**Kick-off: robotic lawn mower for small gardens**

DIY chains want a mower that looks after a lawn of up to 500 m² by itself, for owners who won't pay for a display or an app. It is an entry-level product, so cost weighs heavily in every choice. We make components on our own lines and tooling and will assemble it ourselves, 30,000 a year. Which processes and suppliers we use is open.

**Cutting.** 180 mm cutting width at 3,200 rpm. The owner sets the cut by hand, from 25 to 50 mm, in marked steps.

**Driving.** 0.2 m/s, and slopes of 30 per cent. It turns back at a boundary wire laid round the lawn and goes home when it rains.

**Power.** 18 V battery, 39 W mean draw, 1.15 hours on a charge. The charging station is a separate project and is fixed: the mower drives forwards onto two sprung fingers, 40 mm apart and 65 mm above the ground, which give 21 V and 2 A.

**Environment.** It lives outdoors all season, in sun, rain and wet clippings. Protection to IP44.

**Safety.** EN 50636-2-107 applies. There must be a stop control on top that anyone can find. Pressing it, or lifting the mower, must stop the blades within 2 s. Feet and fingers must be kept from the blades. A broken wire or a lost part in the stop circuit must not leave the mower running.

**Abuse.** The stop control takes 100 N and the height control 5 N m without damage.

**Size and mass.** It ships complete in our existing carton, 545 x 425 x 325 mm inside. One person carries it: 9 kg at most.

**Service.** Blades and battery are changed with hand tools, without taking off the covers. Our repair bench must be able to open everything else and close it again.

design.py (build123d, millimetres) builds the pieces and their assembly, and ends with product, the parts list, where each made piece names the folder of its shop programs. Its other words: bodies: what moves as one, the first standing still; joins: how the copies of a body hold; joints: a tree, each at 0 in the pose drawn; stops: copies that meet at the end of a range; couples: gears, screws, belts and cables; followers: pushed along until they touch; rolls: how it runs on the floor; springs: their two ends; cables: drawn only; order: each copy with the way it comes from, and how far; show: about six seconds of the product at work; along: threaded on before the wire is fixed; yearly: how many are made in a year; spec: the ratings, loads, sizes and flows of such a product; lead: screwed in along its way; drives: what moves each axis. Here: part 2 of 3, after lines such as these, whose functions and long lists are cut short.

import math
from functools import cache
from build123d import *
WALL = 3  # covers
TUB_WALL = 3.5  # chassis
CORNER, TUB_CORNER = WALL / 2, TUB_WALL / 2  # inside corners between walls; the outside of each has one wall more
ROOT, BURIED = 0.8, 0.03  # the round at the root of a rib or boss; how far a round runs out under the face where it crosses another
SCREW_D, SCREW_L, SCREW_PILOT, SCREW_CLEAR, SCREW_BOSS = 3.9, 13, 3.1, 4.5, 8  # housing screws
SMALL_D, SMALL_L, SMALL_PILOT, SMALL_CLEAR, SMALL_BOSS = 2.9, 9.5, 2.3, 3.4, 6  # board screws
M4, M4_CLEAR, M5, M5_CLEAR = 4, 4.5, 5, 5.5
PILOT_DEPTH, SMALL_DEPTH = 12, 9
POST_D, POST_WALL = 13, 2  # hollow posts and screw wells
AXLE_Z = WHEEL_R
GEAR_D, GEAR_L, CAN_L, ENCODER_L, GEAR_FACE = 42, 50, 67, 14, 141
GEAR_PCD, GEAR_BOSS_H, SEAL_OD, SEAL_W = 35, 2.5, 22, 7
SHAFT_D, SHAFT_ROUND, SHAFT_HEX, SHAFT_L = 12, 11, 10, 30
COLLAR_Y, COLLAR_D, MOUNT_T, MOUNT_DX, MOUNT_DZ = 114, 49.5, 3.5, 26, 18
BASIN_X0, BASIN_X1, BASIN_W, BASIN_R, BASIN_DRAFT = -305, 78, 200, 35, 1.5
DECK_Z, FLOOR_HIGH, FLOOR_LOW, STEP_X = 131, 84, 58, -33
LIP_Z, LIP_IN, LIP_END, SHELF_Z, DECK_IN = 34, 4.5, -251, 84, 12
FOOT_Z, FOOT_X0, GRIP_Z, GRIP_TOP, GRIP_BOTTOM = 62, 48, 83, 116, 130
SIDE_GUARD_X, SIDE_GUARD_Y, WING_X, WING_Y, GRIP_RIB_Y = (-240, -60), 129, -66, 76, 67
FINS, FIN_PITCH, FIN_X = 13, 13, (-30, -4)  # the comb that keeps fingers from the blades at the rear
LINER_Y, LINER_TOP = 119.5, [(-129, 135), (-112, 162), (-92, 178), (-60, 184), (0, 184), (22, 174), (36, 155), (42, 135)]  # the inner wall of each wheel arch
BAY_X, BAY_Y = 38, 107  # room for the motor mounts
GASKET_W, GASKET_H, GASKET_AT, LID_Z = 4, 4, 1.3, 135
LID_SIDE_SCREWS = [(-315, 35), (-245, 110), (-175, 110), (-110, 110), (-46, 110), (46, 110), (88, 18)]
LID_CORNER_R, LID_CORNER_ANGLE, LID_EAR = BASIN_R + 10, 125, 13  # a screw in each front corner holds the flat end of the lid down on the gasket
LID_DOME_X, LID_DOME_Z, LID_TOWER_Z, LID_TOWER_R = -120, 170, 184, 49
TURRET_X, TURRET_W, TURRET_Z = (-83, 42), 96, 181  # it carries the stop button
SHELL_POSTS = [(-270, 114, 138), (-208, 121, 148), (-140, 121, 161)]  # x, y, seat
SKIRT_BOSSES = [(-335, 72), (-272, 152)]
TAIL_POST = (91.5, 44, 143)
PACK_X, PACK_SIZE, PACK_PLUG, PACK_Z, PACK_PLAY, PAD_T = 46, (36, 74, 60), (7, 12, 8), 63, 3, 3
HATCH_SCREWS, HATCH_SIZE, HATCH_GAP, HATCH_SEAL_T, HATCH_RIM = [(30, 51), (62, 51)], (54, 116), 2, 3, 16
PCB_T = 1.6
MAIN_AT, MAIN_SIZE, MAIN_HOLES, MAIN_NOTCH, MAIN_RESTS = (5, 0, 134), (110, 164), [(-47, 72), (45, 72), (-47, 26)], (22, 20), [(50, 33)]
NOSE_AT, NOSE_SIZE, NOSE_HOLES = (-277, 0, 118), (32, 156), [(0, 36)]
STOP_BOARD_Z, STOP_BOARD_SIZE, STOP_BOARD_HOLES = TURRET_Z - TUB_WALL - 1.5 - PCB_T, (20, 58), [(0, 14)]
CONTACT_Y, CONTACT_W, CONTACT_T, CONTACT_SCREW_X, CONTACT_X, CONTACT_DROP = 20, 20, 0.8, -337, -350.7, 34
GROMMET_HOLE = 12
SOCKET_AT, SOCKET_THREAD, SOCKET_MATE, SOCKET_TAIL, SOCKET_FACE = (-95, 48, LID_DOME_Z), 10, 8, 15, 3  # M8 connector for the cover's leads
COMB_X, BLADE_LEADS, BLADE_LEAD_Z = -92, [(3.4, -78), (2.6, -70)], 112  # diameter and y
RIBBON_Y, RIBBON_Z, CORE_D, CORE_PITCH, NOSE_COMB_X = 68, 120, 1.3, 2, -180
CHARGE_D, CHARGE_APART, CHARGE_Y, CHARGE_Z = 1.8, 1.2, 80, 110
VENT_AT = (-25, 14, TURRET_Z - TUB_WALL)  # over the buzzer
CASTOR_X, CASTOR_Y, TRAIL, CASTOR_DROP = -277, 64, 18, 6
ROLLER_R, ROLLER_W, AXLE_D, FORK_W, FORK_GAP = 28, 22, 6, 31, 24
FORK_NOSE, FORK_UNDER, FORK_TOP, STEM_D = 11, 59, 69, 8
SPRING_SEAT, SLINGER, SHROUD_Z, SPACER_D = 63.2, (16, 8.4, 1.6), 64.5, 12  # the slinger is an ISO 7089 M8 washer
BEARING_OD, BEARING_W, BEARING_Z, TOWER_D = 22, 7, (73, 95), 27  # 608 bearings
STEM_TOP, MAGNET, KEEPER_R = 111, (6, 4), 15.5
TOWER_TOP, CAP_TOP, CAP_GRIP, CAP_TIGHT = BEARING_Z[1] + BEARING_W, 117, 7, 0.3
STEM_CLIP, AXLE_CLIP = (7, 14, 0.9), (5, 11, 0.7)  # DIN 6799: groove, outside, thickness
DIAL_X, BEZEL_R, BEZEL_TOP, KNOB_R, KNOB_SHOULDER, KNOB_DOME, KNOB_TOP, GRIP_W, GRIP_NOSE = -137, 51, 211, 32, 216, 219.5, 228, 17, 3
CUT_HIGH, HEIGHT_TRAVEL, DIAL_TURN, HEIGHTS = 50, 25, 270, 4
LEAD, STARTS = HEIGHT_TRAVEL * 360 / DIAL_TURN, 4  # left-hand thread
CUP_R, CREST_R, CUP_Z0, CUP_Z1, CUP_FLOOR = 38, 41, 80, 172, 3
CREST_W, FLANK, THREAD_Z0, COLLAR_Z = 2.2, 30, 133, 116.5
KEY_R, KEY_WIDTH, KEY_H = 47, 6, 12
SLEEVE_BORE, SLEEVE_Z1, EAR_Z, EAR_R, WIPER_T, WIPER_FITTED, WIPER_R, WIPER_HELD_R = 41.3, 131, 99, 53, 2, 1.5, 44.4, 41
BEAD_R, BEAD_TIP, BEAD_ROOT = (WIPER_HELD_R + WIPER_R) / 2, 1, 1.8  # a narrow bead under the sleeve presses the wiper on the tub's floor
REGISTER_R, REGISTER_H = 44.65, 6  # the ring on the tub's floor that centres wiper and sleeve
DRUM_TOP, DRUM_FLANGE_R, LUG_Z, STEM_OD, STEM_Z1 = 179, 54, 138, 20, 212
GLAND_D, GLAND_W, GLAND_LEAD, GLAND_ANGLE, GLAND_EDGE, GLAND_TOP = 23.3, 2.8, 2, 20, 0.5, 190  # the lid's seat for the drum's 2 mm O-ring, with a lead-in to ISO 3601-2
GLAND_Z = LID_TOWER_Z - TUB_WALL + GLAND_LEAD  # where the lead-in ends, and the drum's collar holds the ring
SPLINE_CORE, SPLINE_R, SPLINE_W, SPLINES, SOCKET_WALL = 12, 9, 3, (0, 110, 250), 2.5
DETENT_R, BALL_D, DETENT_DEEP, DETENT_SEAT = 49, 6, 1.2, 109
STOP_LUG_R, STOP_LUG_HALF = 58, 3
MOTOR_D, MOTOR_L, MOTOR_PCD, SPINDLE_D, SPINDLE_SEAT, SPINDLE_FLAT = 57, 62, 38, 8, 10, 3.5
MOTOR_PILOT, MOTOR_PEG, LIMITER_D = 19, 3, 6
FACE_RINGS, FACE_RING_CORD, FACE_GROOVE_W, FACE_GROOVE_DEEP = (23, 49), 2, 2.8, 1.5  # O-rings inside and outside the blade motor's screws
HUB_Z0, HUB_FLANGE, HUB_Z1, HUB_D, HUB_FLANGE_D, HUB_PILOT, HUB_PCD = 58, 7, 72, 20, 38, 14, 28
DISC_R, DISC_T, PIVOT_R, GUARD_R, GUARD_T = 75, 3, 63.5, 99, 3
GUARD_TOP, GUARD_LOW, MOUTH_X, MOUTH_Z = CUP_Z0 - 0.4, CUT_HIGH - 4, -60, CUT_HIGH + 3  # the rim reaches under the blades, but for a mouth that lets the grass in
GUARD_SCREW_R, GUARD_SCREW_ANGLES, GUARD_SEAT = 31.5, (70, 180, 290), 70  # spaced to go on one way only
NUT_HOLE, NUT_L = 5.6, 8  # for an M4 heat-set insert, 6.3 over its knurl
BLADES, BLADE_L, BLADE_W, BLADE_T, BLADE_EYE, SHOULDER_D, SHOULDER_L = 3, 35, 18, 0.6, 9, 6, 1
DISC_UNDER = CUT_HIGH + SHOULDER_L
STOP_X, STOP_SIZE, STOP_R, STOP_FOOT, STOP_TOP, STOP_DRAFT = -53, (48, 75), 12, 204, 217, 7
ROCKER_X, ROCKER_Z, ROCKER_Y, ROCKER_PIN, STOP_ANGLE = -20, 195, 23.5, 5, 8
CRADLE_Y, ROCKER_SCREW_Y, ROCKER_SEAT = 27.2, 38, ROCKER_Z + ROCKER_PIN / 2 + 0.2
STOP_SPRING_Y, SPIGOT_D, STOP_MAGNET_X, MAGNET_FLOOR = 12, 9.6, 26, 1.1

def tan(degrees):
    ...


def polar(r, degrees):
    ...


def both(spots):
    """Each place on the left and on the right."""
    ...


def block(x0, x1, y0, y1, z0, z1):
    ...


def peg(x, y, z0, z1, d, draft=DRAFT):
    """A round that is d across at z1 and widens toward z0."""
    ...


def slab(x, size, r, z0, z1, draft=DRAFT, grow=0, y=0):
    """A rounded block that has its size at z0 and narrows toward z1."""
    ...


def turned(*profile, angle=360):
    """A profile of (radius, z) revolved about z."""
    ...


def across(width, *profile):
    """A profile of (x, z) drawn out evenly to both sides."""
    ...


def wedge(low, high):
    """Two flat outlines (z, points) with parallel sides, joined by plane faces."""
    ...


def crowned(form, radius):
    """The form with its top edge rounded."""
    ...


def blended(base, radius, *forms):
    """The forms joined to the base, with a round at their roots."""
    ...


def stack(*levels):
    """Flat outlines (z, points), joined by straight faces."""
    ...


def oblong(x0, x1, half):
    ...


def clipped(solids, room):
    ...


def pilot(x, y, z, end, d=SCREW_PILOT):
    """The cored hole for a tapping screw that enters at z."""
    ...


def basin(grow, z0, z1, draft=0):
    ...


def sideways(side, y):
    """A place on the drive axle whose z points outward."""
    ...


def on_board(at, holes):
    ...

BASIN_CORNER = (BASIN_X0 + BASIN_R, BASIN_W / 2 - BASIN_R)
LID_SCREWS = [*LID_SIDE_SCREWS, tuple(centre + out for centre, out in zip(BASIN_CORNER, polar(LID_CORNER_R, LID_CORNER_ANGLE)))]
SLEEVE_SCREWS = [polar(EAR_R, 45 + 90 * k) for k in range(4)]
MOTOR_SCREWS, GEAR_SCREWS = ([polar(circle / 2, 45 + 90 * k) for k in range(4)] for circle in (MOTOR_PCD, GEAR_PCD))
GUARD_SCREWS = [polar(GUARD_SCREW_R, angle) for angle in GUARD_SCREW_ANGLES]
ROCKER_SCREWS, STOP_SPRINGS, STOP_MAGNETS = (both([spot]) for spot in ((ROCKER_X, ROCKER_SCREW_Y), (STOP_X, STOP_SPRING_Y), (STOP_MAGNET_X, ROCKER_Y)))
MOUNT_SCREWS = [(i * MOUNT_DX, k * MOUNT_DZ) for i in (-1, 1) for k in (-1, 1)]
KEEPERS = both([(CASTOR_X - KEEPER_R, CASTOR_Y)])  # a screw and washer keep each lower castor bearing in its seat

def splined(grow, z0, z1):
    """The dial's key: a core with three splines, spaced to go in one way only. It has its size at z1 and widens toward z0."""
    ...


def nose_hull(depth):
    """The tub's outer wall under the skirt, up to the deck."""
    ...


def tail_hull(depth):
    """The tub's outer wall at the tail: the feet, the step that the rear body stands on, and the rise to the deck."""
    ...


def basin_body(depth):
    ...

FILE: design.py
def pack_pocket(grow):
    return crowned(slab(PACK_X, PACK_SIZE[:2], 3, FLOOR_LOW + (1 if grow else -1), PACK_Z + PACK_SIZE[2] + PAD_T - 1 + grow, 1, PACK_PLAY + grow), CORNER + grow)


def open_sides(grow=0):
    """Between nose and tail only the deck is left of the outer wall."""
    top = DECK_Z - TUB_WALL + grow
    return across(500, (LIP_END - 3 - grow, 0), (FOOT_X0 + 7 + grow, 0), (FOOT_X0 + grow, top), (LIP_END + 4 - grow, top))


def grip_notch(grow=0):
    return stack((FOOT_Z - 2, oblong(90, 160, GRIP_BOTTOM / 2 + 0.7 + grow)), (GRIP_Z + grow, oblong(90, 160, GRIP_TOP / 2 + grow)))


def comb(x, side, top, slots):
    """A rib across the floor, with a slot (width, y, bottom) into which each lead is pressed."""
    with BuildPart() as rib:
        add(stack((FLOOR_HIGH + TUB_WALL - 1, oblong(x - 1.2, x + 1.2, 14.6)), (top, oblong(x - 0.75, x + 0.75, 14))).translate((0, side * 72, 0)))
        add([stack((z, oblong(x - 2, x + 2, wide / 2)), (top + 1, oblong(x - 2, x + 2, wide / 2 + (top - z) * tan(1.5)))).translate((0, y, 0)) for wide, y, z in slots], mode=Mode.SUBTRACT)
    return rib.part


def blade_fence():
    """Ribs beside the blades, with wings that turn in behind them."""
    top, (x0, x1) = DECK_Z - TUB_WALL + 1, SIDE_GUARD_X
    side = wedge((LIP_Z, oblong(x0 + 2, x1 - 1, 1)), (top, oblong(x0, x1, 1.9))).translate((0, SIDE_GUARD_Y, 0))
    wing = wedge(*((z, [(WING_X - t, y), (WING_X + t, y), (WING_X + t, SIDE_GUARD_Y), (WING_X - t, SIDE_GUARD_Y)]) for z, t, y in ((LIP_Z, 0.8, WING_Y + 3), (top, 1.7, WING_Y))))
    fence = side.fuse(wing)
    fence = fence.fillet(TUB_CORNER, [edge for edge in new_edges(side, wing, combined=fence) if LIP_Z + 1 < edge.center().Z < top - 1])
    return [fence, fence.mirror(Plane.XZ)]


def finger_comb():
    """Fins under the basin, behind the blades."""
    fin = wedge((LIP_Z + 0.5, oblong(FIN_X[0] + 2, FIN_X[1] - 12, 0.85)), (FLOOR_LOW + TUB_WALL, oblong(FIN_X[0], FIN_X[1] + 1, 1.3)))
    return [fin.translate((0, (k - (FINS - 1) / 2) * FIN_PITCH, 0)) for k in range(FINS)]


def arch_liners():
    under, (x0, _), (x1, _) = DECK_Z - TUB_WALL, LINER_TOP[0], LINER_TOP[-1]
    foot = [(x1 + 0.2, under + 1), (BAY_X - 1, under + 1), (BAY_X - 1.2, under + 0.3), (1.2 - BAY_X, under + 0.3), (1 - BAY_X, under + 1), (x0 - 0.2, under + 1)]
    wall = across(6, *LINER_TOP, *foot) & stack((under - 1, oblong(-200, 200, 1.5)), (LID_TOWER_Z + 1, oblong(-200, 200, 0.85)))
    return [wall.translate((0, s * LINER_Y, 0)) for s in (-1, 1)]


def register():
    """It centres the wiper and the sleeve's foot, and its gaps clock the sleeve's keyways."""
    r, floor = REGISTER_R, FLOOR_HIGH + TUB_WALL
    wall = turned((r, floor - 1), (r + 2.3, floor - 1), (r + 2.1, floor + REGISTER_H), (r + 1.1, floor + REGISTER_H), (r + 0.25, floor + REGISTER_H - 1.2), (r, floor))
    return (wall - stack((floor - 2, oblong(-60, 60, KEY_WIDTH / 2 + 2.85)), (floor + REGISTER_H + 1, oblong(-60, 60, KEY_WIDTH / 2 + 3.3)))).translate((DIAL_X, 0, 0)).solids()


def shroud():
    """It hangs round a castor's spring and stem, and is open only at the keeper washer."""
    r, top = BEARING_OD / 2, BEARING_Z[0] + 0.5
    return turned((r + 0.6, top), (r + 0.8, SHROUD_Z), (r + 2.1, SHROUD_Z), (r + 2.3, top)) - stack((SHROUD_Z - 1, oblong(-20, 0, 6.9)), (top + 1, oblong(-20, 0, 6.5)))


def nose_port():
    """The way of the charging leads through both walls."""
    return peg(0, 0, -150, 0, GROMMET_HOLE, 0.55).moved(Location((BASIN_X0 + TUB_WALL + 1.5, 0, CHARGE_Z), (0, 90, 0)))


def motor_collar(side):
    """With the patch of the basin's wall that its root is rounded into."""
    wall = lambda z: BASIN_W / 2 - (DECK_Z - z) * tan(BASIN_DRAFT) - BURIED
    half = COLLAR_D / 2 + TUB_CORNER + 0.6
    patch = wedge(*((z, [(side * x, side * y) for x, y in ((-half, wall(z) - 3), (half, wall(z) - 3), (half, wall(z)), (-half, wall(z)))]) for z in (AXLE_Z - half, AXLE_Z + half)))
    return blended(patch, TUB_CORNER, peg(0, 0, BASIN_W / 2 - 2.2, COLLAR_Y, COLLAR_D).moved(sideways(side, 0)))


def battery_well():
    """The outside of the pack's pocket, with the patch of floor that its root is rounded into."""
    floor = FLOOR_LOW + TUB_WALL - BURIED
    return blended(slab(PACK_X, PACK_SIZE[:2], 3, floor - 1, floor, 0, PACK_PLAY + WALL + 2), CORNER, pack_pocket(WALL) - block(0, 99, -99, 99, 0, floor - 0.5))


def make_chassis_tub():
    under, low, high = DECK_Z - TUB_WALL, FLOOR_LOW + TUB_WALL, FLOOR_HIGH + TUB_WALL
    posts = both(SHELL_POSTS + [TAIL_POST])
    board_posts = [(x, y, FLOOR_LOW if x > STEP_X else FLOOR_HIGH, at[2]) for at, holes in ((MAIN_AT, MAIN_HOLES), (NOSE_AT, NOSE_HOLES)) for x, y in on_board(at, holes)]
    castors, sleeve = both([(CASTOR_X, CASTOR_Y)]), [(DIAL_X + x, y) for x, y in SLEEVE_SCREWS]
    ribs = [stack((high - 1, oblong(x0, x1, 1.1)), (high + 9, oblong(x0, x1, 0.9))).translate((0, y, 0)) for x0, x1, y in [(-255, STEP_X - 1, s * y) for y in (58, 86) for s in (-1, 1)]]
    ribs += [stack((high - 1, oblong(x - 1.1, x + 1.1, BASIN_W / 2 - 3)), (high + 8, oblong(x - 0.9, x + 0.9, BASIN_W / 2 - 3))) for x in (-254, -208, -66)]
    ribs += [comb(COMB_X, -1, BLADE_LEAD_Z + 5, [(d, y, BLADE_LEAD_Z - d / 2 - 0.2) for d, y in BLADE_LEADS]),
             *(comb(x, 1, RIBBON_Z + 3, [(6 * CORE_PITCH, RIBBON_Y, RIBBON_Z - 1), (2 * CHARGE_APART + CHARGE_D, CHARGE_Y, CHARGE_Z - 1.2)]) for x in (COMB_X, NOSE_COMB_X))]
    with BuildPart() as tub:
        # the double wall: deck, nose wall and tail wall
        add((nose_hull(0) - nose_hull(TUB_WALL)) & block(-400, -BAY_X, -250, 250, 0, 200))
        add((tail_hull(0) - tail_hull(TUB_WALL)) - across(500, (0, 0), (FOOT_X0, 0), (FOOT_X0, under), (0, under)), clean=False)
        add(open_sides(), mode=Mode.SUBTRACT, clean=False)
        add(grip_notch(), mode=Mode.SUBTRACT, clean=False)
        add(block(-BAY_X - 1, BAY_X + 1, -BAY_Y, BAY_Y, under, DECK_Z), clean=False)
        add(basin_body(0), clean=False)
        fillet(tub.edges(Select.NEW).filter_by_position(Axis.Z, 0, under + 1), TUB_CORNER)
        add(blade_fence(), clean=False)
        fillet(tub.edges(Select.NEW).filter_by(lambda edge: abs(abs(edge.center().Y) - SIDE_GUARD_Y) > 1), 1.25)
        add(arch_liners(), clean=False)
        fillet(tub.edges(Select.NEW).filter_by(lambda edge: edge.length > BAY_X), ROOT)
        add(finger_comb(), clean=False)
        fillet(tub.edges(Select.NEW).filter_by(lambda edge: edge.length > 3), 0.7)
        add(clipped([wedge((FOOT_Z + 0.5, oblong(BASIN_X1 - 5, 130, 0.8)), (under + 1, oblong(BASIN_X1 - 5, 130, 1.45))).translate((0, s * GRIP_RIB_Y, 0)) for s in (-1, 1)], tail_hull(TUB_WALL / 2)), clean=False)
        fillet(tub.edges(Select.NEW).filter_by(lambda edge: edge.center().Z > FLOOR_LOW + 8), ROOT)
        # motor collars and the groove of the gasket
        add([motor_collar(s) for s in (-1, 1)], clean=False)
        add([peg(x, z, BASIN_W / 2 - 2.5, COLLAR_Y, SCREW_BOSS).moved(sideways(s, 0)) for s in (-1, 1) for x, z in MOUNT_SCREWS], clean=False)
        fillet(tub.edges(Select.NEW), ROOT)
        add([basin(GASKET_AT + GASKET_W / 2 + 2.2, DECK_Z - 1, LID_Z - 0.5, 2), *(peg(x, y, DECK_Z - 1, LID_Z, SCREW_BOSS) for x, y in both(LID_SCREWS))], clean=False)
        add(basin(GASKET_AT + GASKET_W / 2 + 0.4, DECK_Z, LID_Z, -2) - basin(GASKET_AT - GASKET_W / 2 - 0.4, DECK_Z, LID_Z, 2), mode=Mode.SUBTRACT, clean=False)
        add(basin_body(TUB_WALL), mode=Mode.SUBTRACT, clean=False)
        # towers, bosses, posts, ribs and the battery's pocket
        add([peg(x, y, z0, z1, TOWER_D) for x, y in castors for z0, z1 in ((FLOOR_HIGH + 1, BEARING_Z[0]), (high - 1, TOWER_TOP))], clean=False)
        fillet(tub.edges(Select.NEW), ROOT)
        add([*(peg(x, y, under + 1, LID_Z - PILOT_DEPTH - 2, SCREW_BOSS - 0.4) for x, y in both(LID_SCREWS)), *(peg(x, y, DECK_Z - 1.5, z, POST_D) for x, y, z in posts),
             *(peg(x, y, z0 + 1, z1 - SMALL_DEPTH, POST_D - 3) for x, y, z0, z1 in board_posts), *(peg(x, y, low - 1, FLOOR_LOW + PILOT_DEPTH + 2, SCREW_BOSS) for x, y in both(HATCH_SCREWS)),
             *(peg(x, y, high - 1, EAR_Z, SCREW_BOSS) for x, y in sleeve),
             *(peg(CONTACT_SCREW_X, k * CONTACT_Y, SHELF_Z - 1, SHELF_Z - PILOT_DEPTH - 2, SCREW_BOSS - 0.6) for k in (-1, 1)), battery_well()], clean=False)
        add([*(peg(x, y, z1 - SMALL_DEPTH - 1, z1, SMALL_BOSS) for x, y, z0, z1 in board_posts), *ribs, *register(),
             *(peg(x, y, z0, z1, SCREW_BOSS) for x, y in KEEPERS for z0, z1 in ((FLOOR_HIGH + 1, BEARING_Z[0]), (high - 1, high + 2))),
             *(peg(x, y, PACK_Z + PACK_SIZE[2] + PAD_T, MAIN_AT[2], 3) for x, y in on_board(MAIN_AT, MAIN_RESTS))], clean=False)
        add([*(peg(x, y, under - 2.5, z - WALL, POST_D - 2 * POST_WALL) for x, y, z in posts), *(peg(x, y, z0 - 1, z1 - SMALL_DEPTH - 2, POST_D - 3 - 2 * POST_WALL) for x, y, z0, z1 in board_posts),
             *(pilot(x, y, z1, z1 - SMALL_DEPTH, SMALL_PILOT) for x, y, z0, z1 in board_posts), *(pilot(x, y, LID_Z, LID_Z - PILOT_DEPTH) for x, y in both(LID_SCREWS)),
             *(pilot(x, y, FLOOR_LOW, FLOOR_LOW + PILOT_DEPTH) for x, y in both(HATCH_SCREWS)), *(pilot(x, y, EAR_Z, EAR_Z - PILOT_DEPTH) for x, y in sleeve),
             *(pilot(CONTACT_SCREW_X, k * CONTACT_Y, SHELF_Z, SHELF_Z - PILOT_DEPTH - 3) for k in (-1, 1)), pack_pocket(0),
             *(pilot(x, z, COLLAR_Y, BASIN_W / 2 - 1).moved(sideways(s, 0)) for s in (-1, 1) for x, z in MOUNT_SCREWS), *(peg(0, 0, COLLAR_Y + 1, BASIN_W / 2 - 6, GEAR_D + 0.3, 0.6).rotate(Axis.Z, 90).moved(sideways(s, 0)) for s in (-1, 1)),
             peg(DIAL_X, 0, FLOOR_HIGH - 1, high + 1, 2 * WIPER_HELD_R, 0), *(pilot(x, y, BEARING_Z[0], high - 1) for x, y in KEEPERS), *(bearing_seats().translate((x, y, 0)) for x, y in castors)], mode=Mode.SUBTRACT, clean=False)
        add([*(peg(x, y, z - 4, z + 1, SCREW_CLEAR, 0) for x, y, z in both(SHELL_POSTS + [TAIL_POST] + [(*p, SHELF_Z) for p in SKIRT_BOSSES])),
             slab(PACK_X, (10, 16), 2, PACK_Z + PACK_SIZE[2], DECK_Z, 0), nose_port()], mode=Mode.SUBTRACT, clean=False)
        add([shroud().translate((x, y, 0)) for x, y in castors], clean=False)
    return tub.part


def bearing_seats():
    """Seats for two 608 bearings, with a shoulder for each outer ring, and between them a funnel that centres the spacer for the stem."""
    r, waist, (low, high) = BEARING_OD / 2 - 0.04, SPACER_D / 2 + 0.45, BEARING_Z
    return turned((0, low - 1), (r + 1.4, low - 1), (r, low + 0.4), (r, low + BEARING_W), (r - 1.2, low + BEARING_W), (r - 1.3, FLOOR_HIGH + 1), (waist, FLOOR_HIGH + 1), (waist, FLOOR_HIGH + 2.2),
                  (r - 1.3, FLOOR_HIGH + 4.5), (r - 1.2, high), (r, high), (r, high + BEARING_W - 0.4), (r + 1.4, high + BEARING_W + 1), (0, high + BEARING_W + 1))


def lid_body(depth):
    """Dome, turret and tower, with their corners rounded as they are at that depth of the wall."""
    x1, top = BASIN_X1 + 1.5, LID_Z + 1 - depth
    dome = slab((LID_DOME_X + x1) / 2, (x1 - LID_DOME_X, BASIN_W + 3), BASIN_R + 1.5, top, LID_DOME_Z - depth, 6, -depth * 0.9)
    turret = slab(sum(TURRET_X) / 2, (TURRET_X[1] - TURRET_X[0], TURRET_W), 8, LID_DOME_Z - 2 - depth, TURRET_Z - depth, 2, -depth)
    tower = peg(0, 0, top, LID_TOWER_Z - depth, 2 * (LID_TOWER_R - depth)).rotate(Axis.Z, 180).translate((DIAL_X, 0, 0))
    dome, turret, tower = (crowned(form, TUB_CORNER + TUB_WALL - depth) for form in (dome, turret, tower))
    return blended(dome, TUB_CORNER + 0.25 + depth, turret, tower)


def gland():
    """The room for the drum's stem and its O-ring, which a cone with rounded edges squeezes as the lid goes on."""
    roof, r, stem = LID_TOWER_Z - TUB_WALL, GLAND_D / 2, STEM_OD / 2 + 0.2
    mouth = r + GLAND_LEAD * tan(GLAND_ANGLE)
    return turned((0, roof - 1), (mouth + 1, roof - 1), (mouth + 1, roof), (mouth, roof, GLAND_EDGE), (r, GLAND_Z, GLAND_EDGE), (r, GLAND_Z + GLAND_W, 0.3), (stem, GLAND_Z + GLAND_W), (stem, GLAND_TOP + 1), (0, GLAND_TOP + 1))


def rocker_seats():
    """On the turret: a cradle and a screw boss for each pin of the stop button, spigots for its springs, and the rib that it lands on."""
    base, r = TURRET_Z - 1, ROCKER_PIN / 2 + 0.1
    slot = stack((ROCKER_Z, oblong(-r, r, 3)), (ROCKER_SEAT + 1, oblong(-r - 0.05, r + 0.05, 3))) + peg(0, 0, -3, 3, 2 * r, 0).moved(Location((0, 0, ROCKER_Z), (90, 0, 0)))
    cradle = stack((base, oblong(-8, 8, 1.4)), (ROCKER_SEAT - 0.1, oblong(-5.5, 5.5, 1.2))) - slot
    span = (ROCKER_SCREW_Y - 3 - CRADLE_Y) / 2
    tie = stack((base, oblong(-1.1, 1.1, span)), (ROCKER_Z - r - 1, oblong(-0.9, 0.9, span)))
    lands = Vector(ROCKER_X, 0, ROCKER_Z) + Vector(STOP_X - STOP_SIZE[0] / 2 + 1 - ROCKER_X, 0, STOP_FOOT - ROCKER_Z).rotate(Axis.Y, -STOP_ANGLE)
    rib = stack((base, oblong(-1.4, 1.4, 21)), (lands.Z + 1, oblong(-1.15, 1.15, 20))) - block(-9, 9, -30, 30, 0, 9).rotate(Axis.Y, -STOP_ANGLE).translate((0, 0, lands.Z))
    return [*(form.translate((ROCKER_X, side * y, 0)) for form, y in ((cradle, CRADLE_Y), (tie, CRADLE_Y + span)) for side in (-1, 1)), rib.translate((lands.X, 0, 0)),
            *(peg(x, y, base, ROCKER_SEAT, SCREW_BOSS) for x, y in ROCKER_SCREWS), *(peg(x, y, base, TURRET_Z + 8, SPIGOT_D) for x, y in STOP_SPRINGS)]


def make_chassis_lid():
    top, ceiling, neck = LID_Z + TUB_WALL, TURRET_Z - TUB_WALL, GLAND_D / 2 + WALL
    hall = on_board((STOP_MAGNET_X, 0), STOP_BOARD_HOLES)
    corner_ear = slab(LID_CORNER_R - 2, (LID_EAR + 2, LID_EAR), 2, LID_Z, top, 2).rotate(Axis.Z, LID_CORNER_ANGLE).translate((*BASIN_CORNER, 0))
    with BuildPart() as lid:
        add(basin(5.5, LID_Z, top, 2))
        add([*(slab(x, (LID_EAR, LID_EAR), 2, LID_Z, top, 2, y=y) for x, y in both(LID_SIDE_SCREWS)), corner_ear, corner_ear.mirror(Plane.XZ)])
        add(lid_body(0))
        fillet(lid.edges(Select.NEW), TUB_CORNER)
        add(lid_body(TUB_WALL), mode=Mode.SUBTRACT)
        fillet(lid.edges(Select.NEW), TUB_CORNER)
        add(basin(GASKET_AT + 1.2, LID_Z + 1, DECK_Z + GASKET_H * 0.75, 3) - basin(GASKET_AT - 1.2, LID_Z + 1, DECK_Z, -3))  # the tongue that squeezes the gasket
        add([stack((top - 1, oblong(-285, x, 1.1)), (top + 3, oblong(-285, x, 0.95))).translate((0, s * y, 0)) for y, x in ((22, -180), (62, -118)) for s in (-1, 1)])
        add(turned((0, LID_TOWER_Z - 1), (neck + 0.1, LID_TOWER_Z - 1), (neck, GLAND_Z + GLAND_W + 1.5), (STEM_OD / 2 + 3, GLAND_TOP), (0, GLAND_TOP)).translate((DIAL_X, 0, 0)))
        fillet(lid.edges(Select.NEW), CORNER)
        add([peg(x, y, z0, z1, SMALL_BOSS) for x, y in hall for z0, z1 in ((ceiling + 1, STOP_BOARD_Z + PCB_T), (TURRET_Z - 1, STOP_BOARD_Z + SMALL_L + 2.5))])
        fillet(lid.edges(Select.NEW), ROOT)
        add(rocker_seats())
        add([*(pilot(x, y, ROCKER_SEAT, TURRET_Z) for x, y in ROCKER_SCREWS), *(peg(x, y, ceiling - 1, TURRET_Z + 6, SPIGOT_D - 4) for x, y in STOP_SPRINGS)], mode=Mode.SUBTRACT)
        add([gland().translate((DIAL_X, 0, 0)), *(pilot(x, y, STOP_BOARD_Z + PCB_T, STOP_BOARD_Z + SMALL_L + 0.8, SMALL_PILOT) for x, y in hall), *(peg(x, y, LID_Z - 1, top + 1, SCREW_CLEAR, 0) for x, y in both(LID_SCREWS)),
             peg(*VENT_AT[:2], ceiling - 1, TURRET_Z + 1, GROMMET_HOLE, 0), peg(*SOCKET_AT[:2], LID_DOME_Z - 5, LID_DOME_Z + 1, SOCKET_THREAD + 0.2, 0)], mode=Mode.SUBTRACT)
    return lid.part


def make_lid_gasket():
    with BuildPart() as gasket:
        add(basin(GASKET_AT + GASKET_W / 2, 0, GASKET_H))
        add(basin(GASKET_AT - GASKET_W / 2, -1, GASKET_H + 1), mode=Mode.SUBTRACT)
    return gasket.part


def make_battery_hatch():
    """z = 0 is the tub's underside."""
    screws = [(x - PACK_X, y) for x, y in both(HATCH_SCREWS)]
    with BuildPart() as hatch:
        add(slab(0, HATCH_SIZE, 6, -HATCH_GAP, -HATCH_GAP - WALL, 3))
        add([peg(x, y, -HATCH_GAP - 1, 0, SCREW_BOSS) for x, y in screws])
        # a deep rim sets the gasket, holds the pack and keeps the hatch flat between its screws
        add(slab(0, PACK_SIZE[:2], 3, -HATCH_GAP - 1, HATCH_RIM, 1.2, PACK_PLAY - 0.3) - slab(0, PACK_SIZE[:2], 3, -HATCH_GAP - 1, HATCH_RIM + 1, -0.7, 0.3))
        with Locations(*((0, y, 0) for y in (-24, 0, 24))):  # the pack stands on these ribs
            add(stack((-HATCH_GAP - 1, oblong(-PACK_SIZE[0] / 2 - 1, PACK_SIZE[0] / 2 + 1, 1)), (PACK_Z - FLOOR_LOW, oblong(-PACK_SIZE[0] / 2 - 1, PACK_SIZE[0] / 2 + 1, 0.85))))
        add([peg(x, y, -6, 1, SCREW_CLEAR, 0) for x, y in screws], mode=Mode.SUBTRACT)
    return hatch.part


HATCH_SEAL, HATCH_SEAL_HOLE = (PACK_SIZE[0] + 16, PACK_SIZE[1] + 16, 8), (*(size + 2 * PACK_PLAY - 0.6 for size in PACK_SIZE[:2]), PACK_PLAY + 2.7)
PAD, PAD_HOLE = (PACK_SIZE[0] - 2, PACK_SIZE[1] - 4, 4), (14, 20, 3)


def foam_frame(size, hole, thickness):
    with BuildPart() as frame:
        with BuildSketch():
            RectangleRounded(*size)
            RectangleRounded(*hole, mode=Mode.SUBTRACT)
        extrude(amount=thickness)
    return frame.part


def make_hatch_gasket():
    return foam_frame(HATCH_SEAL, HATCH_SEAL_HOLE, HATCH_SEAL_T)


def make_battery_pad():
    return foam_frame(PAD, PAD_HOLE, PAD_T)


CONTACT_BEND, CONTACT_BEND_R, CONTACT_TAIL = 84, 1, 7


def make_charging_contact():
    """The origin is the screw hole on the underside; the leg lies on the nose wall."""
    knee, t = CONTACT_X - CONTACT_SCREW_X, CONTACT_T
    (dx, dz), outer = polar(1, 180 + CONTACT_BEND), knee - t * tan(CONTACT_BEND / 2)
    toe = (knee + dx * CONTACT_DROP, dz * CONTACT_DROP)
    with BuildPart() as contact:
        with BuildSketch(Plane.XZ) as side:
            Polygon((CONTACT_TAIL, 0), (knee, 0), toe, (toe[0] + dz * t, toe[1] - dx * t), (outer, t), (CONTACT_TAIL, t), align=None)
            fillet(side.vertices().sort_by_distance((knee, 0, 0))[0], CONTACT_BEND_R)
            fillet(side.vertices().sort_by_distance((outer, t, 0))[0], CONTACT_BEND_R + t)
        extrude(amount=CONTACT_W / 2, both=True)
        Cylinder(SCREW_CLEAR / 2, 5, mode=Mode.SUBTRACT)
    return contact.part


def bare_board(size, holes, notch=None):
    with BuildPart() as board:
        with BuildSketch() as plan:
            Rectangle(*size)
            if notch:
                with Locations((size[0] / 2, 0)):
                    Rectangle(2 * notch[0], notch[1], mode=Mode.SUBTRACT)
            fillet(plan.vertices(), 3)
            with Locations(*both(holes)):
                Circle(1.6, mode=Mode.SUBTRACT)
        extrude(amount=PCB_T)
    return board.part


def make_main_board():
    return bare_board(MAIN_SIZE, MAIN_HOLES, MAIN_NOTCH)


def make_sensor_board():
    return bare_board(NOSE_SIZE, NOSE_HOLES)


def make_stop_board():
    return bare_board(STOP_BOARD_SIZE, STOP_BOARD_HOLES)


# ---- Wheel drives: z points outward from the gearbox's face
def make_motor_mount():
    base, r = COLLAR_Y - GEAR_FACE, GEAR_D / 2
    nose = GEAR_BOSS_H + SEAL_W + 0.5
    with BuildPart() as mount:
        add(slab(0, (2 * MOUNT_DX + 12, GEAR_D + 12), 8, base, base + MOUNT_T))
        add([peg(0, 0, base + 1, 3, GEAR_D + 6.4), peg(0, 0, 2, nose, SEAL_OD + 4.6)])
        add([across(2.2, (s * (r + 2), base + 1), (s * (MOUNT_DX + 5), base + 1), (s * (MOUNT_DX + 4.5), base + MOUNT_T + 1), (s * (r + 2), 0)) & stack((base, oblong(-40, 40, 1.05)), (1, oblong(-40, 40, 0.7))) for s in (-1, 1)])
        add(turned((0, base - 1), (r + 3.3, base - 1), (r + 3.25, base + 1.9), (r + 0.45, base + 1.9), (r + 0.15, 0), (SEAL_OD / 2, 0), (SEAL_OD / 2, nose - 0.5), (SEAL_OD / 2 + 0.6, nose + 1), (0, nose + 1)), mode=Mode.SUBTRACT)
        add([*(peg(x, y, base - 1, base + MOUNT_T + 1, SCREW_CLEAR, 0) for x, y in MOUNT_SCREWS), *(peg(x, y, -1, 4, M4_CLEAR, 0) for x, y in GEAR_SCREWS)], mode=Mode.SUBTRACT)
    return mount.part


def make_wheel_gearmotor():
    r, can, end = GEAR_D / 2, -GEAR_L, -GEAR_L - CAN_L
    with BuildPart() as motor:
        add(turned((SHAFT_D / 2 + 0.05, GEAR_BOSS_H), (SEAL_OD / 2 - 0.35, GEAR_BOSS_H), (SEAL_OD / 2 - 0.05, GEAR_BOSS_H - 0.3), (SEAL_OD / 2 - 0.05, 0), (r - 0.5, 0), (r, -0.5), (r, can + 0.5), (r - 0.6, can), (r - 0.1, can - 0.5),
                   (r - 0.1, end + 1), (r - 1, end), (r - 2, end), (r - 2, end - ENCODER_L + 1), (r - 3, end - ENCODER_L), (0, end - ENCODER_L), (0, -16), (SHAFT_D / 2 + 0.05, -16)))
        with PolarLocations(GEAR_PCD / 2, 4, 45):
            Hole(M4 / 2, 8)
    return motor.part


def make_wheel_shaft():
    with BuildPart() as shaft:
        add(turned((0, -15.9), (SHAFT_D / 2, -15.9), (SHAFT_D / 2, SHAFT_ROUND - 0.5), (SHAFT_D / 2 - 0.2, SHAFT_ROUND), (0, SHAFT_ROUND)))
        with BuildSketch(Plane.XY.offset(SHAFT_ROUND)):
            RegularPolygon(SHAFT_HEX / 2, 6, major_radius=False)
        extrude(amount=SHAFT_L - SHAFT_ROUND)
        add(turned((SHAFT_HEX / 2 - 0.4, SHAFT_L), (SHAFT_HEX / 2 + 2.6, SHAFT_L - 3), (SHAFT_HEX / 2 + 2.6, SHAFT_L)), mode=Mode.SUBTRACT)
        with Locations((0, 0, SHAFT_L)):
            Hole(M5 / 2, 12)
    return shaft.part


# ---- Castors: z is the stem's axis, the roller trails toward +x
def make_castor_fork():
    plate = FORK_UNDER + 4
    with BuildPart() as fork:
        with BuildSketch(Plane.XZ) as side:
            Polygon((-FORK_NOSE, plate), (-FORK_NOSE, FORK_UNDER - 6), (TRAIL - 7, ROLLER_R - 8), (TRAIL + 9, ROLLER_R - 8), (TRAIL + 9, ROLLER_R + 4), (14, plate), align=None)
            fillet(side.vertices().filter_by_position(Axis.Y, 0, ROLLER_R), 6)
        extrude(amount=FORK_W / 2, both=True, taper=1.5)
        add([peg(0, 0, plate - 2, FORK_TOP, STEM_D + 5.6, 0), peg(0, 0, plate - 2, SPRING_SEAT, SLINGER[0] + 1, 0)])
        add(fork_gap(), mode=Mode.SUBTRACT)
        add(peg(0, 0, FORK_UNDER - 1, FORK_TOP + 1, STEM_D - 0.06, 0), mode=Mode.SUBTRACT)
        with Locations(Location((TRAIL, 0, ROLLER_R), (90, 0, 0))):
            Cylinder(AXLE_D / 2 + 0.1, 2 * FORK_W, mode=Mode.SUBTRACT)
    return fork.part


def fork_gap():
    return stack((-20, oblong(-60, 60, FORK_GAP / 2 + 1.2)), (FORK_UNDER, oblong(-60, 60, FORK_GAP / 2)))


def make_castor_roller():
    h, hub, bore = ROLLER_W / 2, FORK_GAP / 2, AXLE_D / 2 + 0.12
    half = [(bore + 0.12, hub), (5.6, hub), (5.9, 1.5), (ROLLER_R - 3.8, 1.5), (ROLLER_R - 3.5, h), (ROLLER_R - 1.6, h), (ROLLER_R - 0.5, h - 2.5)]
    with BuildPart() as roller:
        add(turned((bore, 0), *half, (ROLLER_R, 0), *((r, -z) for r, z in half[::-1])))
        with PolarLocations(0, 6):
            add(stack((2 - h, oblong(5, ROLLER_R - 3, 0.7)), (0, oblong(5, ROLLER_R - 3, 0.95)), (h - 2, oblong(5, ROLLER_R - 3, 0.7))))
    return roller.part

STEM_GROOVE, STEM_GROOVE_D, STEM_GROOVE_W = BEARING_Z[1] + BEARING_W + CASTOR_DROP, STEM_CLIP[0], STEM_CLIP[2] + 0.05
AXLE_GROOVE, AXLE_GROOVE_D, AXLE_GROOVE_W, AXLE_END = FORK_W + 0.3, AXLE_CLIP[0], AXLE_CLIP[2] + 0.05, FORK_W + 3


def stem_profile(groove=True):
    r, slim, collar = STEM_D / 2, STEM_D / 2 - 0.05, BEARING_Z[0] - SLINGER[2]
    cut = [(slim, STEM_GROOVE), (STEM_GROOVE_D / 2, STEM_GROOVE), (STEM_GROOVE_D / 2, STEM_GROOVE + STEM_GROOVE_W), (slim, STEM_GROOVE + STEM_GROOVE_W)]
    return [(0, FORK_UNDER), (r - 0.5, FORK_UNDER), (r, FORK_UNDER + 0.8), (r, FORK_TOP), (6, FORK_TOP), (6, collar), (slim, collar), *cut * groove, (slim, STEM_TOP - 0.5), (r - 0.5, STEM_TOP), (0, STEM_TOP)]


def make_castor_stem():
    with BuildPart() as stem:
        add(turned(*stem_profile()))
    return stem.part


def make_castor_cap():
    """Stretched over the tower, it shuts the stem's passage and keeps the upper bearing down."""
    bore, mouth, ledge = TOWER_D / 2 - CAP_TIGHT, TOWER_TOP - CAP_GRIP, TOWER_TOP + 0.2
    with BuildPart() as cap:
        add(turned((bore + 0.8, mouth), (bore + 2.3, mouth), (bore + 2, ledge + 1), (bore + 1, ledge + 2), (11.6, ledge + 2), (10.2, CAP_TOP - 1), (9.2, CAP_TOP), (0, CAP_TOP),
                   (0, CAP_TOP - 1.2), (8.4, CAP_TOP - 1.2), (9.6, ledge), (bore, ledge), (bore + 0.12, mouth + 1)))
    return cap.part


def axle_profile(groove=True):
    r = AXLE_D / 2
    cut = [(r, AXLE_GROOVE), (AXLE_GROOVE_D / 2, AXLE_GROOVE), (AXLE_GROOVE_D / 2, AXLE_GROOVE + AXLE_GROOVE_W), (r, AXLE_GROOVE + AXLE_GROOVE_W)]
    return [(0, -2), (4.5, -2), (5, -1.5), (5, 0), (r, 0), *cut * groove, (r, AXLE_END - 0.5), (r - 0.5, AXLE_END), (0, AXLE_END)]


def make_castor_axle():
    with BuildPart() as axle:
        add(turned(*axle_profile()))
    return axle.part


# ---- Height unit: z is the dial's axis
SLEEVE_Z0 = FLOOR_HIGH + TUB_WALL + WIPER_T
CABLE_Z, CABLE_W, WIPER_BORE, CUP_TAPER = 125, 9, 2 * CUP_R - 2, 0.32
WIPER_KNEE_R, WIPER_HEEL_R, WIPER_DROP, WIPER_TIP, WIPER_LAND, WIPER_ROUND = 39.9, WIPER_HELD_R - 0.3, 3.2, 0.8, 0.6, 0.5  # the wiper's lip


def lead_slot(grow=0):
    """The blade motor's lead rides up and down in this slot."""
    return stack(*((z, [(-half, -50), (half, -50), (half, 0), (-half, 0)]) for z, half in ((CABLE_Z - HEIGHT_TRAVEL - 3 - grow, 5 + grow), (SLEEVE_Z1 + 1, 7 + grow))))


def make_height_sleeve():
    r, lip, top, bead = SLEEVE_BORE, COLLAR_Z - HEIGHT_TRAVEL, SLEEVE_Z1, FLOOR_HIGH + TUB_WALL + WIPER_FITTED
    with BuildPart() as sleeve:
        add(turned((0, SLEEVE_Z0), (r + 3.2, SLEEVE_Z0), (r + 3.5, EAR_Z), (r + 3, top), (0, top)))
        add(stack((SLEEVE_Z0, oblong(-KEY_R - 2.7, KEY_R + 2.7, KEY_WIDTH / 2 + 2.7)), (EAR_Z, oblong(-KEY_R - 3.1, KEY_R + 3.1, KEY_WIDTH / 2 + 3.1)), (top, oblong(-KEY_R - 2.7, KEY_R + 2.7, KEY_WIDTH / 2 + 2.7))))
        with BuildSketch(Plane.XY.offset(EAR_Z)):
            for angle in (45, 135):
                SlotCenterToCenter(2 * EAR_R, 12, rotation=angle)
        extrude(amount=3)
        add([peg(0, DETENT_R, EAR_Z, top, BALL_D + 4.5), stack((EAR_Z, [(-1.3, r + 2), (1.3, r + 2), (1.3, DETENT_R - 4), (-1.3, DETENT_R - 4)]), (top, [(-0.9, r + 2), (0.9, r + 2), (0.9, DETENT_R - 4), (-0.9, DETENT_R - 4)]))])
        add([stack((EAR_Z, oblong(KEY_R + 1, STOP_LUG_R + 0.5, 2.1)), (top - 0.5, oblong(KEY_R + 1, STOP_LUG_R, 1.8))), stack((EAR_Z, oblong(DRUM_FLANGE_R + 0.2, STOP_LUG_R + 0.8, 3.4)), (top + 3, oblong(DRUM_FLANGE_R + 0.6, STOP_LUG_R + 0.3, 2.9)))])
        add(turned((0, SLEEVE_Z0 - 1), (WIPER_HELD_R + 1.2, SLEEVE_Z0 - 1), (CUP_R + 0.2, SLEEVE_Z0 + 0.9), (CUP_R + 0.2, lip, ROOT - 0.2), (r, lip), (r + 0.42, top + 1), (0, top + 1)), mode=Mode.SUBTRACT)
        add(turned((BEAD_R - BEAD_TIP / 2, bead), (BEAD_R + BEAD_TIP / 2, bead), (BEAD_R + BEAD_ROOT / 2, SLEEVE_Z0), (BEAD_R - BEAD_ROOT / 2, SLEEVE_Z0)))
        add([stack((lip, oblong(-KEY_R - 0.3, KEY_R + 0.3, KEY_WIDTH / 2 + 0.15)), (top + 1, oblong(-KEY_R - 0.7, KEY_R + 0.7, KEY_WIDTH / 2 + 0.55))),
             lead_slot(), peg(0, DETENT_R, top + 1, DETENT_SEAT, BALL_D + 0.2, 0.6), peg(0, DETENT_R, EAR_Z - 1, DETENT_SEAT - 2.5, BALL_D + 0.4), *(peg(x, y, EAR_Z - 1, EAR_Z + 4, SCREW_CLEAR, 0) for x, y in SLEEVE_SCREWS)], mode=Mode.SUBTRACT)
    return sleeve.part


def make_cup_wiper():
    """EPDM, 60 Shore A. The sleeve's bead holds its flat rim; its tapered lip trails down along the cup, so that it can't turn over and wedge when it runs dry."""
    bore = WIPER_BORE / 2
    with BuildPart() as wiper:
        add(turned((WIPER_R, 0), (WIPER_R, WIPER_T), (WIPER_KNEE_R, WIPER_T, WIPER_ROUND), (bore, WIPER_LAND - WIPER_DROP), (bore, -WIPER_DROP), (bore + WIPER_TIP, -WIPER_DROP), (WIPER_HEEL_R, 0, WIPER_ROUND)))
    return wiper.part


def thread_start():
    """One start of the cup's thread, half a pitch above the lug's height where it passes 45 degrees."""
    z0, root = LUG_Z + LEAD / STARTS / 2 - LEAD / 2, CUP_R - 0.6
    wide = CREST_W / 2 + (CREST_R - root) * tan(FLANK)
    section = Face(Wire.make_polygon([(root, 0, z0 - wide), (CREST_R, 0, z0 - CREST_W / 2), (CREST_R, 0, z0 + CREST_W / 2), (root, 0, z0 + wide)]))
    half = Solid.sweep(section, Edge.make_helix(LEAD, LEAD / 2, CREST_R, (0, 0, z0), lefthand=True), is_frenet=True)
    return [half.rotate(Axis.Z, 45 + 180 * (k + 1)).translate((0, 0, k * LEAD / 2)) for k in range(4)]


def make_motor_cup():
    floor, seal = CUP_Z0 + CUP_FLOOR, CUP_Z0 - SEAL_W
    flat = CUP_R - 1  # flats on the thread, where the mould parts
    with BuildPart() as zone:
        with BuildSketch(Plane.XY.offset(COLLAR_Z)):
            Polygon((flat, 0), (flat - 2, 50), (2 - flat, 50), (-flat, 0), (2 - flat, -50), (flat - 2, -50), align=None)
        extrude(amount=CUP_Z1 - COLLAR_Z)
        # both ends of the thread are chamfered
        add(turned((0, THREAD_Z0 - 4), (CREST_R - 4, THREAD_Z0 - 4), (CREST_R + 1, THREAD_Z0 + 1), (CREST_R + 1, CUP_Z1 - 4.5), (CREST_R - 4, CUP_Z1 + 0.5), (0, CUP_Z1 + 0.5)), mode=Mode.INTERSECT)
    # the motor's leads drop into this slot with their plugs on
    slot = stack(*((z, [(-w - 0.5, -50), (w + 0.5, -50), (w, -33), (-w, -33)]) for z, w in ((CABLE_Z - 3, CABLE_W / 2 - 0.5), (CUP_Z1 + 1, CABLE_W / 2))))
    grooves, half = [(bore + FACE_RING_CORD) / 2 for bore in FACE_RINGS], FACE_GROOVE_W / 2
    threads = [solid for k in range(STARTS) for turn in thread_start() for solid in (turn.rotate(Axis.Z, 360 / STARTS * k).intersect(zone.part) or [])]
    with BuildPart() as cup:
        add(turned((0, seal), (SEAL_OD / 2 + 2.3, seal), (SEAL_OD / 2 + 2.5, CUP_Z0, ROOT), (CUP_R - 1.6, CUP_Z0), (CUP_R - CUP_TAPER, CUP_Z0 + 2), (CUP_R, COLLAR_Z, ROOT), (CREST_R, COLLAR_Z), (CREST_R, COLLAR_Z + 2), (CUP_R, COLLAR_Z + 2.5, CORNER),
                   (CUP_R - 0.15, CUP_Z1), (0, CUP_Z1)).rotate(Axis.Z, 3))
        with BuildSketch(Plane.XZ):
            Polygon((-KEY_R, COLLAR_Z + 0.5), (KEY_R, COLLAR_Z + 0.5), (KEY_R, COLLAR_Z + KEY_H), (-KEY_R, COLLAR_Z + KEY_H), align=None)
        extrude(amount=KEY_WIDTH / 2, both=True, taper=2)
        add([*threads, *(peg(x, y, CUP_Z0 + 1, GUARD_SEAT, SCREW_BOSS) for x, y in GUARD_SCREWS)], clean=False)
        add(turned((0, seal - 1), (SEAL_OD / 2 + 0.6, seal - 1), (SEAL_OD / 2, seal + 0.5), (SEAL_OD / 2, CUP_Z0), (MOTOR_PILOT / 2, CUP_Z0), (MOTOR_PILOT / 2, floor), (CUP_R - 3.3, floor, CORNER),
                   (CUP_R - 2.4, CUP_Z1 + 1), (0, CUP_Z1 + 1)), mode=Mode.SUBTRACT, clean=False)
        add(peg(MOTOR_PCD / 2, 0, floor - 1, floor + 2, MOTOR_PEG - 0.3, 3), clean=False)  # clocks the motor
        add([turned((r - half, floor - FACE_GROOVE_DEEP), (r + half, floor - FACE_GROOVE_DEEP), (r + half + 0.1, floor + 1), (r - half - 0.1, floor + 1)) for r in grooves], mode=Mode.SUBTRACT, clean=False)
        add([*(peg(x, y, CUP_Z0 - 1, floor + 1, LIMITER_D - 0.06, 0) for x, y in MOTOR_SCREWS), *(pilot(x, y, GUARD_SEAT, CUP_Z0 + 1) for x, y in GUARD_SCREWS), slot], mode=Mode.SUBTRACT, clean=False)
    return cup.part


LUG_HALF, LUG_TILT = 11, math.degrees(math.atan(LEAD / (math.pi * (CUP_R + CREST_R))))


def lug_slot(k, z0, r0=CUP_R - 3):
    """The opening over a nut lug, through which the mould reaches it."""
    wide = SLEEVE_BORE * tan(LUG_HALF) - 1.5
    return stack((z0, oblong(r0, DRUM_FLANGE_R - 6, wide)), (DRUM_TOP + 2, oblong(r0 - 2.3, DRUM_FLANGE_R - 6, wide + 2.3))).rotate(Axis.Z, 45 + 360 / STARTS * k)


def nut_lug(k):
    tip, r = CUP_R + 0.4, SLEEVE_BORE
    thin = (LEAD / STARTS - CREST_W) / 2 - (CREST_R - tip) * tan(FLANK) - 0.2
    thick = thin + (r + 0.4 - tip) * tan(FLANK)
    form = turned((tip, -thin), (r + 0.4, -thick), (r + 2, -thick), (r + 2, thick), (r + 0.4, thick), (tip, thin), angle=2 * LUG_HALF).rotate(Axis.Z, -LUG_HALF)
    form &= block(0, 60, -(r * tan(LUG_HALF) - 1.7), r * tan(LUG_HALF) - 1.7, -9, 9)
    return form.rotate(Axis.X, -LUG_TILT).translate((0, 0, LUG_Z)).rotate(Axis.Z, 45 + 360 / STARTS * k)


def make_height_drum():
    r, z0, top = SLEEVE_BORE, SLEEVE_Z1, DRUM_TOP
    neck, collar, stem = LID_TOWER_Z + 8, GLAND_D / 2 - 0.3, STEM_OD / 2
    with BuildPart() as drum:
        add(turned((r + 0.45, z0), (DRUM_FLANGE_R, z0), (DRUM_FLANGE_R - 0.1, z0 + 3), (r + 3.2, z0 + 3, CORNER), (r + 2.6, top, CORNER + 2.6), (stem + 7, top, CORNER), (stem + 6, top + 1), (collar + 0.05, top + 1, ROOT),
                   (collar, GLAND_Z), (stem + 0.03, GLAND_Z, 0.3), (stem - 0.07, neck - 1), (stem - 0.6, neck), (0, neck), (0, neck - 2.5), (stem - 2.7, neck - 2.5, CORNER), (stem - 2.5, GLAND_Z - 1, CORNER),
                   (collar - 2.8, top + 1, CORNER), (collar - 2.7, top - 2.8, CORNER + 1), (r, top - 2.8, CORNER)))
        add(splined(0, neck - 1, STEM_Z1) & peg(0, 0, neck - 2, STEM_Z1, SPLINE_CORE - 1, 45))  # the cone leads it into the knob
        add(crowned(peg(0, 0, neck - 3, STEM_Z1 - 2.5, SPLINE_CORE - 5), CORNER), mode=Mode.SUBTRACT)
        add(turned((DRUM_FLANGE_R - 1, z0), (STOP_LUG_R, z0), (STOP_LUG_R - 0.1, z0 + 3), (DRUM_FLANGE_R - 1, z0 + 3), angle=360 - DIAL_TURN - 2 * STOP_LUG_HALF - 0.3).rotate(Axis.Z, DIAL_TURN - 360 + STOP_LUG_HALF + 0.15))  # ends the turn
        add([lug_slot(k, LUG_Z + 1) for k in range(STARTS)], mode=Mode.SUBTRACT)
        add([nut_lug(k) for k in range(STARTS)])
        with Locations((0, 0, z0 + DETENT_DEEP - BALL_D / 2)):
            with PolarLocations(DETENT_R, HEIGHTS):
                Sphere(BALL_D / 2 + 0.02, mode=Mode.SUBTRACT)
    return drum.part


# ---- Cutter
MOTOR_Z = CUP_Z0 + CUP_FLOOR
SPINDLE_END = HUB_Z0 - DISC_T + 0.5


def make_blade_motor():
    """z = 0 is the mounting face; the shaft points down."""
    r = MOTOR_D / 2
    with BuildPart() as motor:
        add(turned((SPINDLE_SEAT / 2 + 0.05, -2.5), (MOTOR_PILOT / 2 - 0.45, -2.5), (MOTOR_PILOT / 2 - 0.05, -2.1), (MOTOR_PILOT / 2 - 0.05, 0), (r - 0.6, 0), (r, 0.6), (r, 10), (r - 0.5, 10.5), (r - 0.5, MOTOR_L - 14.5), (r, MOTOR_L - 14),
                   (r, MOTOR_L - 2), (r - 2, MOTOR_L), (0, MOTOR_L), (0, 30), (SPINDLE_SEAT / 2 + 0.05, 30)))
        with PolarLocations(MOTOR_PCD / 2, 4, 45):
            Hole(M4 / 2, 8)
        with Locations((MOTOR_PCD / 2, 0, 0)):
            Hole(MOTOR_PEG / 2 + 0.05, 3)
    return motor.part


def make_blade_motor_shaft():
    with BuildPart() as shaft:
        add(turned((0, SPINDLE_END), (SPINDLE_D / 2 - 0.5, SPINDLE_END), (SPINDLE_D / 2 - 0.01, SPINDLE_END + 0.5), (SPINDLE_D / 2 - 0.01, HUB_Z1), (SPINDLE_SEAT / 2, HUB_Z1), (SPINDLE_SEAT / 2, MOTOR_Z + 29.9), (0, MOTOR_Z + 29.9)))
        add([block(SPINDLE_FLAT - 0.02, 9, -9, 9, SPINDLE_END - 1, HUB_Z1), peg(0, 0, SPINDLE_END - 1, SPINDLE_END + 10, M4, 0)], mode=Mode.SUBTRACT)
    return shaft.part


def guard_mouth(grow=0):
    return across(300, (-150, GUARD_LOW - 1), (MOUTH_X + 9 + grow, GUARD_LOW - 1), (MOUTH_X + grow, MOUTH_Z + grow), (-150, MOUTH_Z + grow))


def make_blade_guard():
    """Its middle is open round the motor's screws; three wells take the bosses of the cup."""
    r, top, eye = GUARD_R, GUARD_TOP, MOTOR_PCD / 2 + 5
    with BuildPart() as guard:
        with BuildSketch(Plane.XZ) as wall:
            Polygon((eye, top), (r - 24, top), (r - 3, top - 12), (r, GUARD_LOW), (r - GUARD_T, GUARD_LOW), (r - 2.6 - GUARD_T, top - 14), (r - 24.8, top - GUARD_T), (eye, top - GUARD_T), align=None)
            fillet(wall.vertices().filter_by(lambda v: v.X > 30 and v.Y > GUARD_LOW + 1), 6)
        revolve(axis=Axis.Z)
        with PolarLocations(0, 12):
            add(stack((top - 1, oblong(CUP_R + 2, r - 27, 1)), (top + 3, oblong(CUP_R + 2.2, r - 31, 0.85))))
        add([peg(x, y, top - 1, GUARD_SEAT - WALL, POST_D) for x, y in GUARD_SCREWS])
        add([*(peg(x, y, top + 1, GUARD_SEAT, SCREW_BOSS + 0.4, 2) for x, y in GUARD_SCREWS), *(peg(x, y, GUARD_SEAT - 4, top, SCREW_CLEAR, 0) for x, y in GUARD_SCREWS), guard_mouth()], mode=Mode.SUBTRACT)
    return guard.part


HUB_CHAMFER, HUB_LEAD_IN, HUB_DRILL = 0.5, 0.3, 6.9
HUB_SCREWS = [polar(HUB_PCD / 2, 60 + 360 / BLADES * k) for k in range(BLADES)]


def make_disc_hub():
    """z = 0 is the face that the disc lies on; the bore has a flat for the motor's 8 mm D-shaft."""
    top, bore, edge = HUB_Z1 - HUB_Z0, HUB_DRILL / 2, HUB_CHAMFER
    with BuildPart() as hub:
        add(turned((bore, -DISC_T), (HUB_PILOT / 2 - edge, -DISC_T), (HUB_PILOT / 2, edge - DISC_T), (HUB_PILOT / 2, 0), (HUB_FLANGE_D / 2, 0), (HUB_FLANGE_D / 2, HUB_FLANGE), (HUB_D / 2, HUB_FLANGE),
                   (HUB_D / 2, top - edge), (HUB_D / 2 - edge, top), (SPINDLE_D / 2 + HUB_LEAD_IN, top), (bore, top - (SPINDLE_D / 2 + HUB_LEAD_IN - bore))))
        with Locations(*HUB_SCREWS):
            Hole(M4 / 2)
        with BuildSketch(Plane.XY.offset(-DISC_T)):
            Circle(SPINDLE_D / 2)
            with Locations((SPINDLE_FLAT, 0)):
                Rectangle(SPINDLE_D, SPINDLE_D, align=(Align.MIN, Align.CENTER), mode=Mode.SUBTRACT)
        extrude(amount=top + DISC_T, mode=Mode.SUBTRACT)
    return hub.part


def make_blade_disc():
    low, high, t = DISC_UNDER, HUB_Z0, DISC_T
    with BuildPart() as disc:
        add(turned((HUB_PILOT / 2 + 0.1, high - t), (22, high - t), (38, low), (DISC_R - 1.5, low), (DISC_R, low + 1.5), (DISC_R - 0.2, low + 7), (DISC_R - 2.4, low + 7), (DISC_R - 2.7, low + t), (38.4, low + t),
                   (22.4, high), (HUB_PILOT / 2 + 0.1, high)))
        with PolarLocations(0, 2 * BLADES):
            add(stack((low + t - 0.5, oblong(36, DISC_R - 1.5, 1)), (low + 6.5, oblong(23, DISC_R - 1.5, 0.85))))
        add([peg(*polar(PIVOT_R, 360 / BLADES * k), low + 1, low + NUT_L + 3, 2 * NUT_HOLE + 0.3) for k in range(BLADES)])
        add([*(peg(*polar(PIVOT_R, 360 / BLADES * k), low - 1, low + NUT_L + 1, NUT_HOLE, 0) for k in range(BLADES)), *(peg(x, y, high - t - 1, high + 1, M4_CLEAR, 0) for x, y in HUB_SCREWS)], mode=Mode.SUBTRACT)
    return disc.part


BLADE_BEVEL, BLADE_LAND, BLADE_CORNER, BLADE_HOLE = 20, 0.05, 1, 6.3


def make_blade():
    """The origin is the eye; both long edges are ground."""
    run, half = (BLADE_T - BLADE_LAND) / tan(BLADE_BEVEL), BLADE_W / 2
    with BuildPart() as blade:
        with BuildSketch():
            with Locations((BLADE_L / 2 - BLADE_EYE, 0)):
                RectangleRounded(BLADE_L, BLADE_W, BLADE_CORNER)
            Circle(BLADE_HOLE / 2, mode=Mode.SUBTRACT)
        extrude(amount=BLADE_T)
        with BuildSketch(Plane.YZ):
            Polygon((-half, 0), (half, 0), (half, BLADE_LAND), (half - run, BLADE_T), (run - half, BLADE_T), (-half, BLADE_LAND), align=None)
        extrude(amount=BLADE_L, both=True, mode=Mode.INTERSECT)
    return blade.part


BLADE_SCREW_L, BLADE_HEAD_D, BLADE_HEAD_H, BLADE_KEY, BLADE_KEY_DEEP = 7, 10, 3, 3, 2
BLADE_BLANK_D, BLADE_RUNOUT = 3.55, 1


def blade_screw_profile(rolled=True):
    """z = 0 is the shoulder's face; the thread points up."""
    head, blank, r = -SHOULDER_L, BLADE_BLANK_D / 2, (M4 if rolled else BLADE_BLANK_D) / 2
    return [(0, head - BLADE_HEAD_H), (BLADE_HEAD_D / 2 - 1, head - BLADE_HEAD_H), (BLADE_HEAD_D / 2, head - BLADE_HEAD_H + 1), (BLADE_HEAD_D / 2, head), (SHOULDER_D / 2, head), (SHOULDER_D / 2, 0), (blank, 0),
            *[(blank, BLADE_RUNOUT), (r, BLADE_RUNOUT)] * rolled, (r, BLADE_SCREW_L - 0.4), (r - 0.4, BLADE_SCREW_L), (0, BLADE_SCREW_L)]


def make_blade_screw():
    with BuildPart() as screw:
        add(turned(*blade_screw_profile()))
        with BuildSketch(Plane.XY.offset(-SHOULDER_L - BLADE_HEAD_H)):
            RegularPolygon(BLADE_KEY / 2, 6, major_radius=False)
        extrude(amount=BLADE_KEY_DEEP, mode=Mode.SUBTRACT)
    return screw.part


# ---- Springs and bought parts
# Coil springs are drawn as the tubes that they fill; O-rings, the wiper and the battery's pad at their free size, into what squeezes them
STOP_SPRING = dict(wire=0.8, outer=12, active_coils=9, free_length=46, fitted_length=STOP_TOP - WALL - TURRET_Z)
CASTOR_SPRING = dict(wire=0.8, outer=16, active_coils=3.5, free_length=19.5, fitted_length=round(BEARING_Z[0] - SLINGER[2] - SPRING_SEAT, 1))
DETENT_SPRING = dict(wire=0.6, outer=5.6, active_coils=9, free_length=23, fitted_length=SLEEVE_Z1 + DETENT_DEEP - BALL_D / 2 - 2 - DETENT_SEAT)


def sleeve_of(outer, inner, length):
    with BuildPart() as tube:
        with BuildSketch():
            Circle(outer / 2)
            if inner:
                Circle(inner / 2, mode=Mode.SUBTRACT)
        extrude(amount=length)
    return tube.part


def coil(spring):
    return sleeve_of(spring["outer"], spring["outer"] - 2 * spring["wire"], spring["fitted_length"])


def make_stop_spring():
    return coil(STOP_SPRING)


def make_castor_spring():
    return coil(CASTOR_SPRING)


def make_detent_spring():
    return coil(DETENT_SPRING)
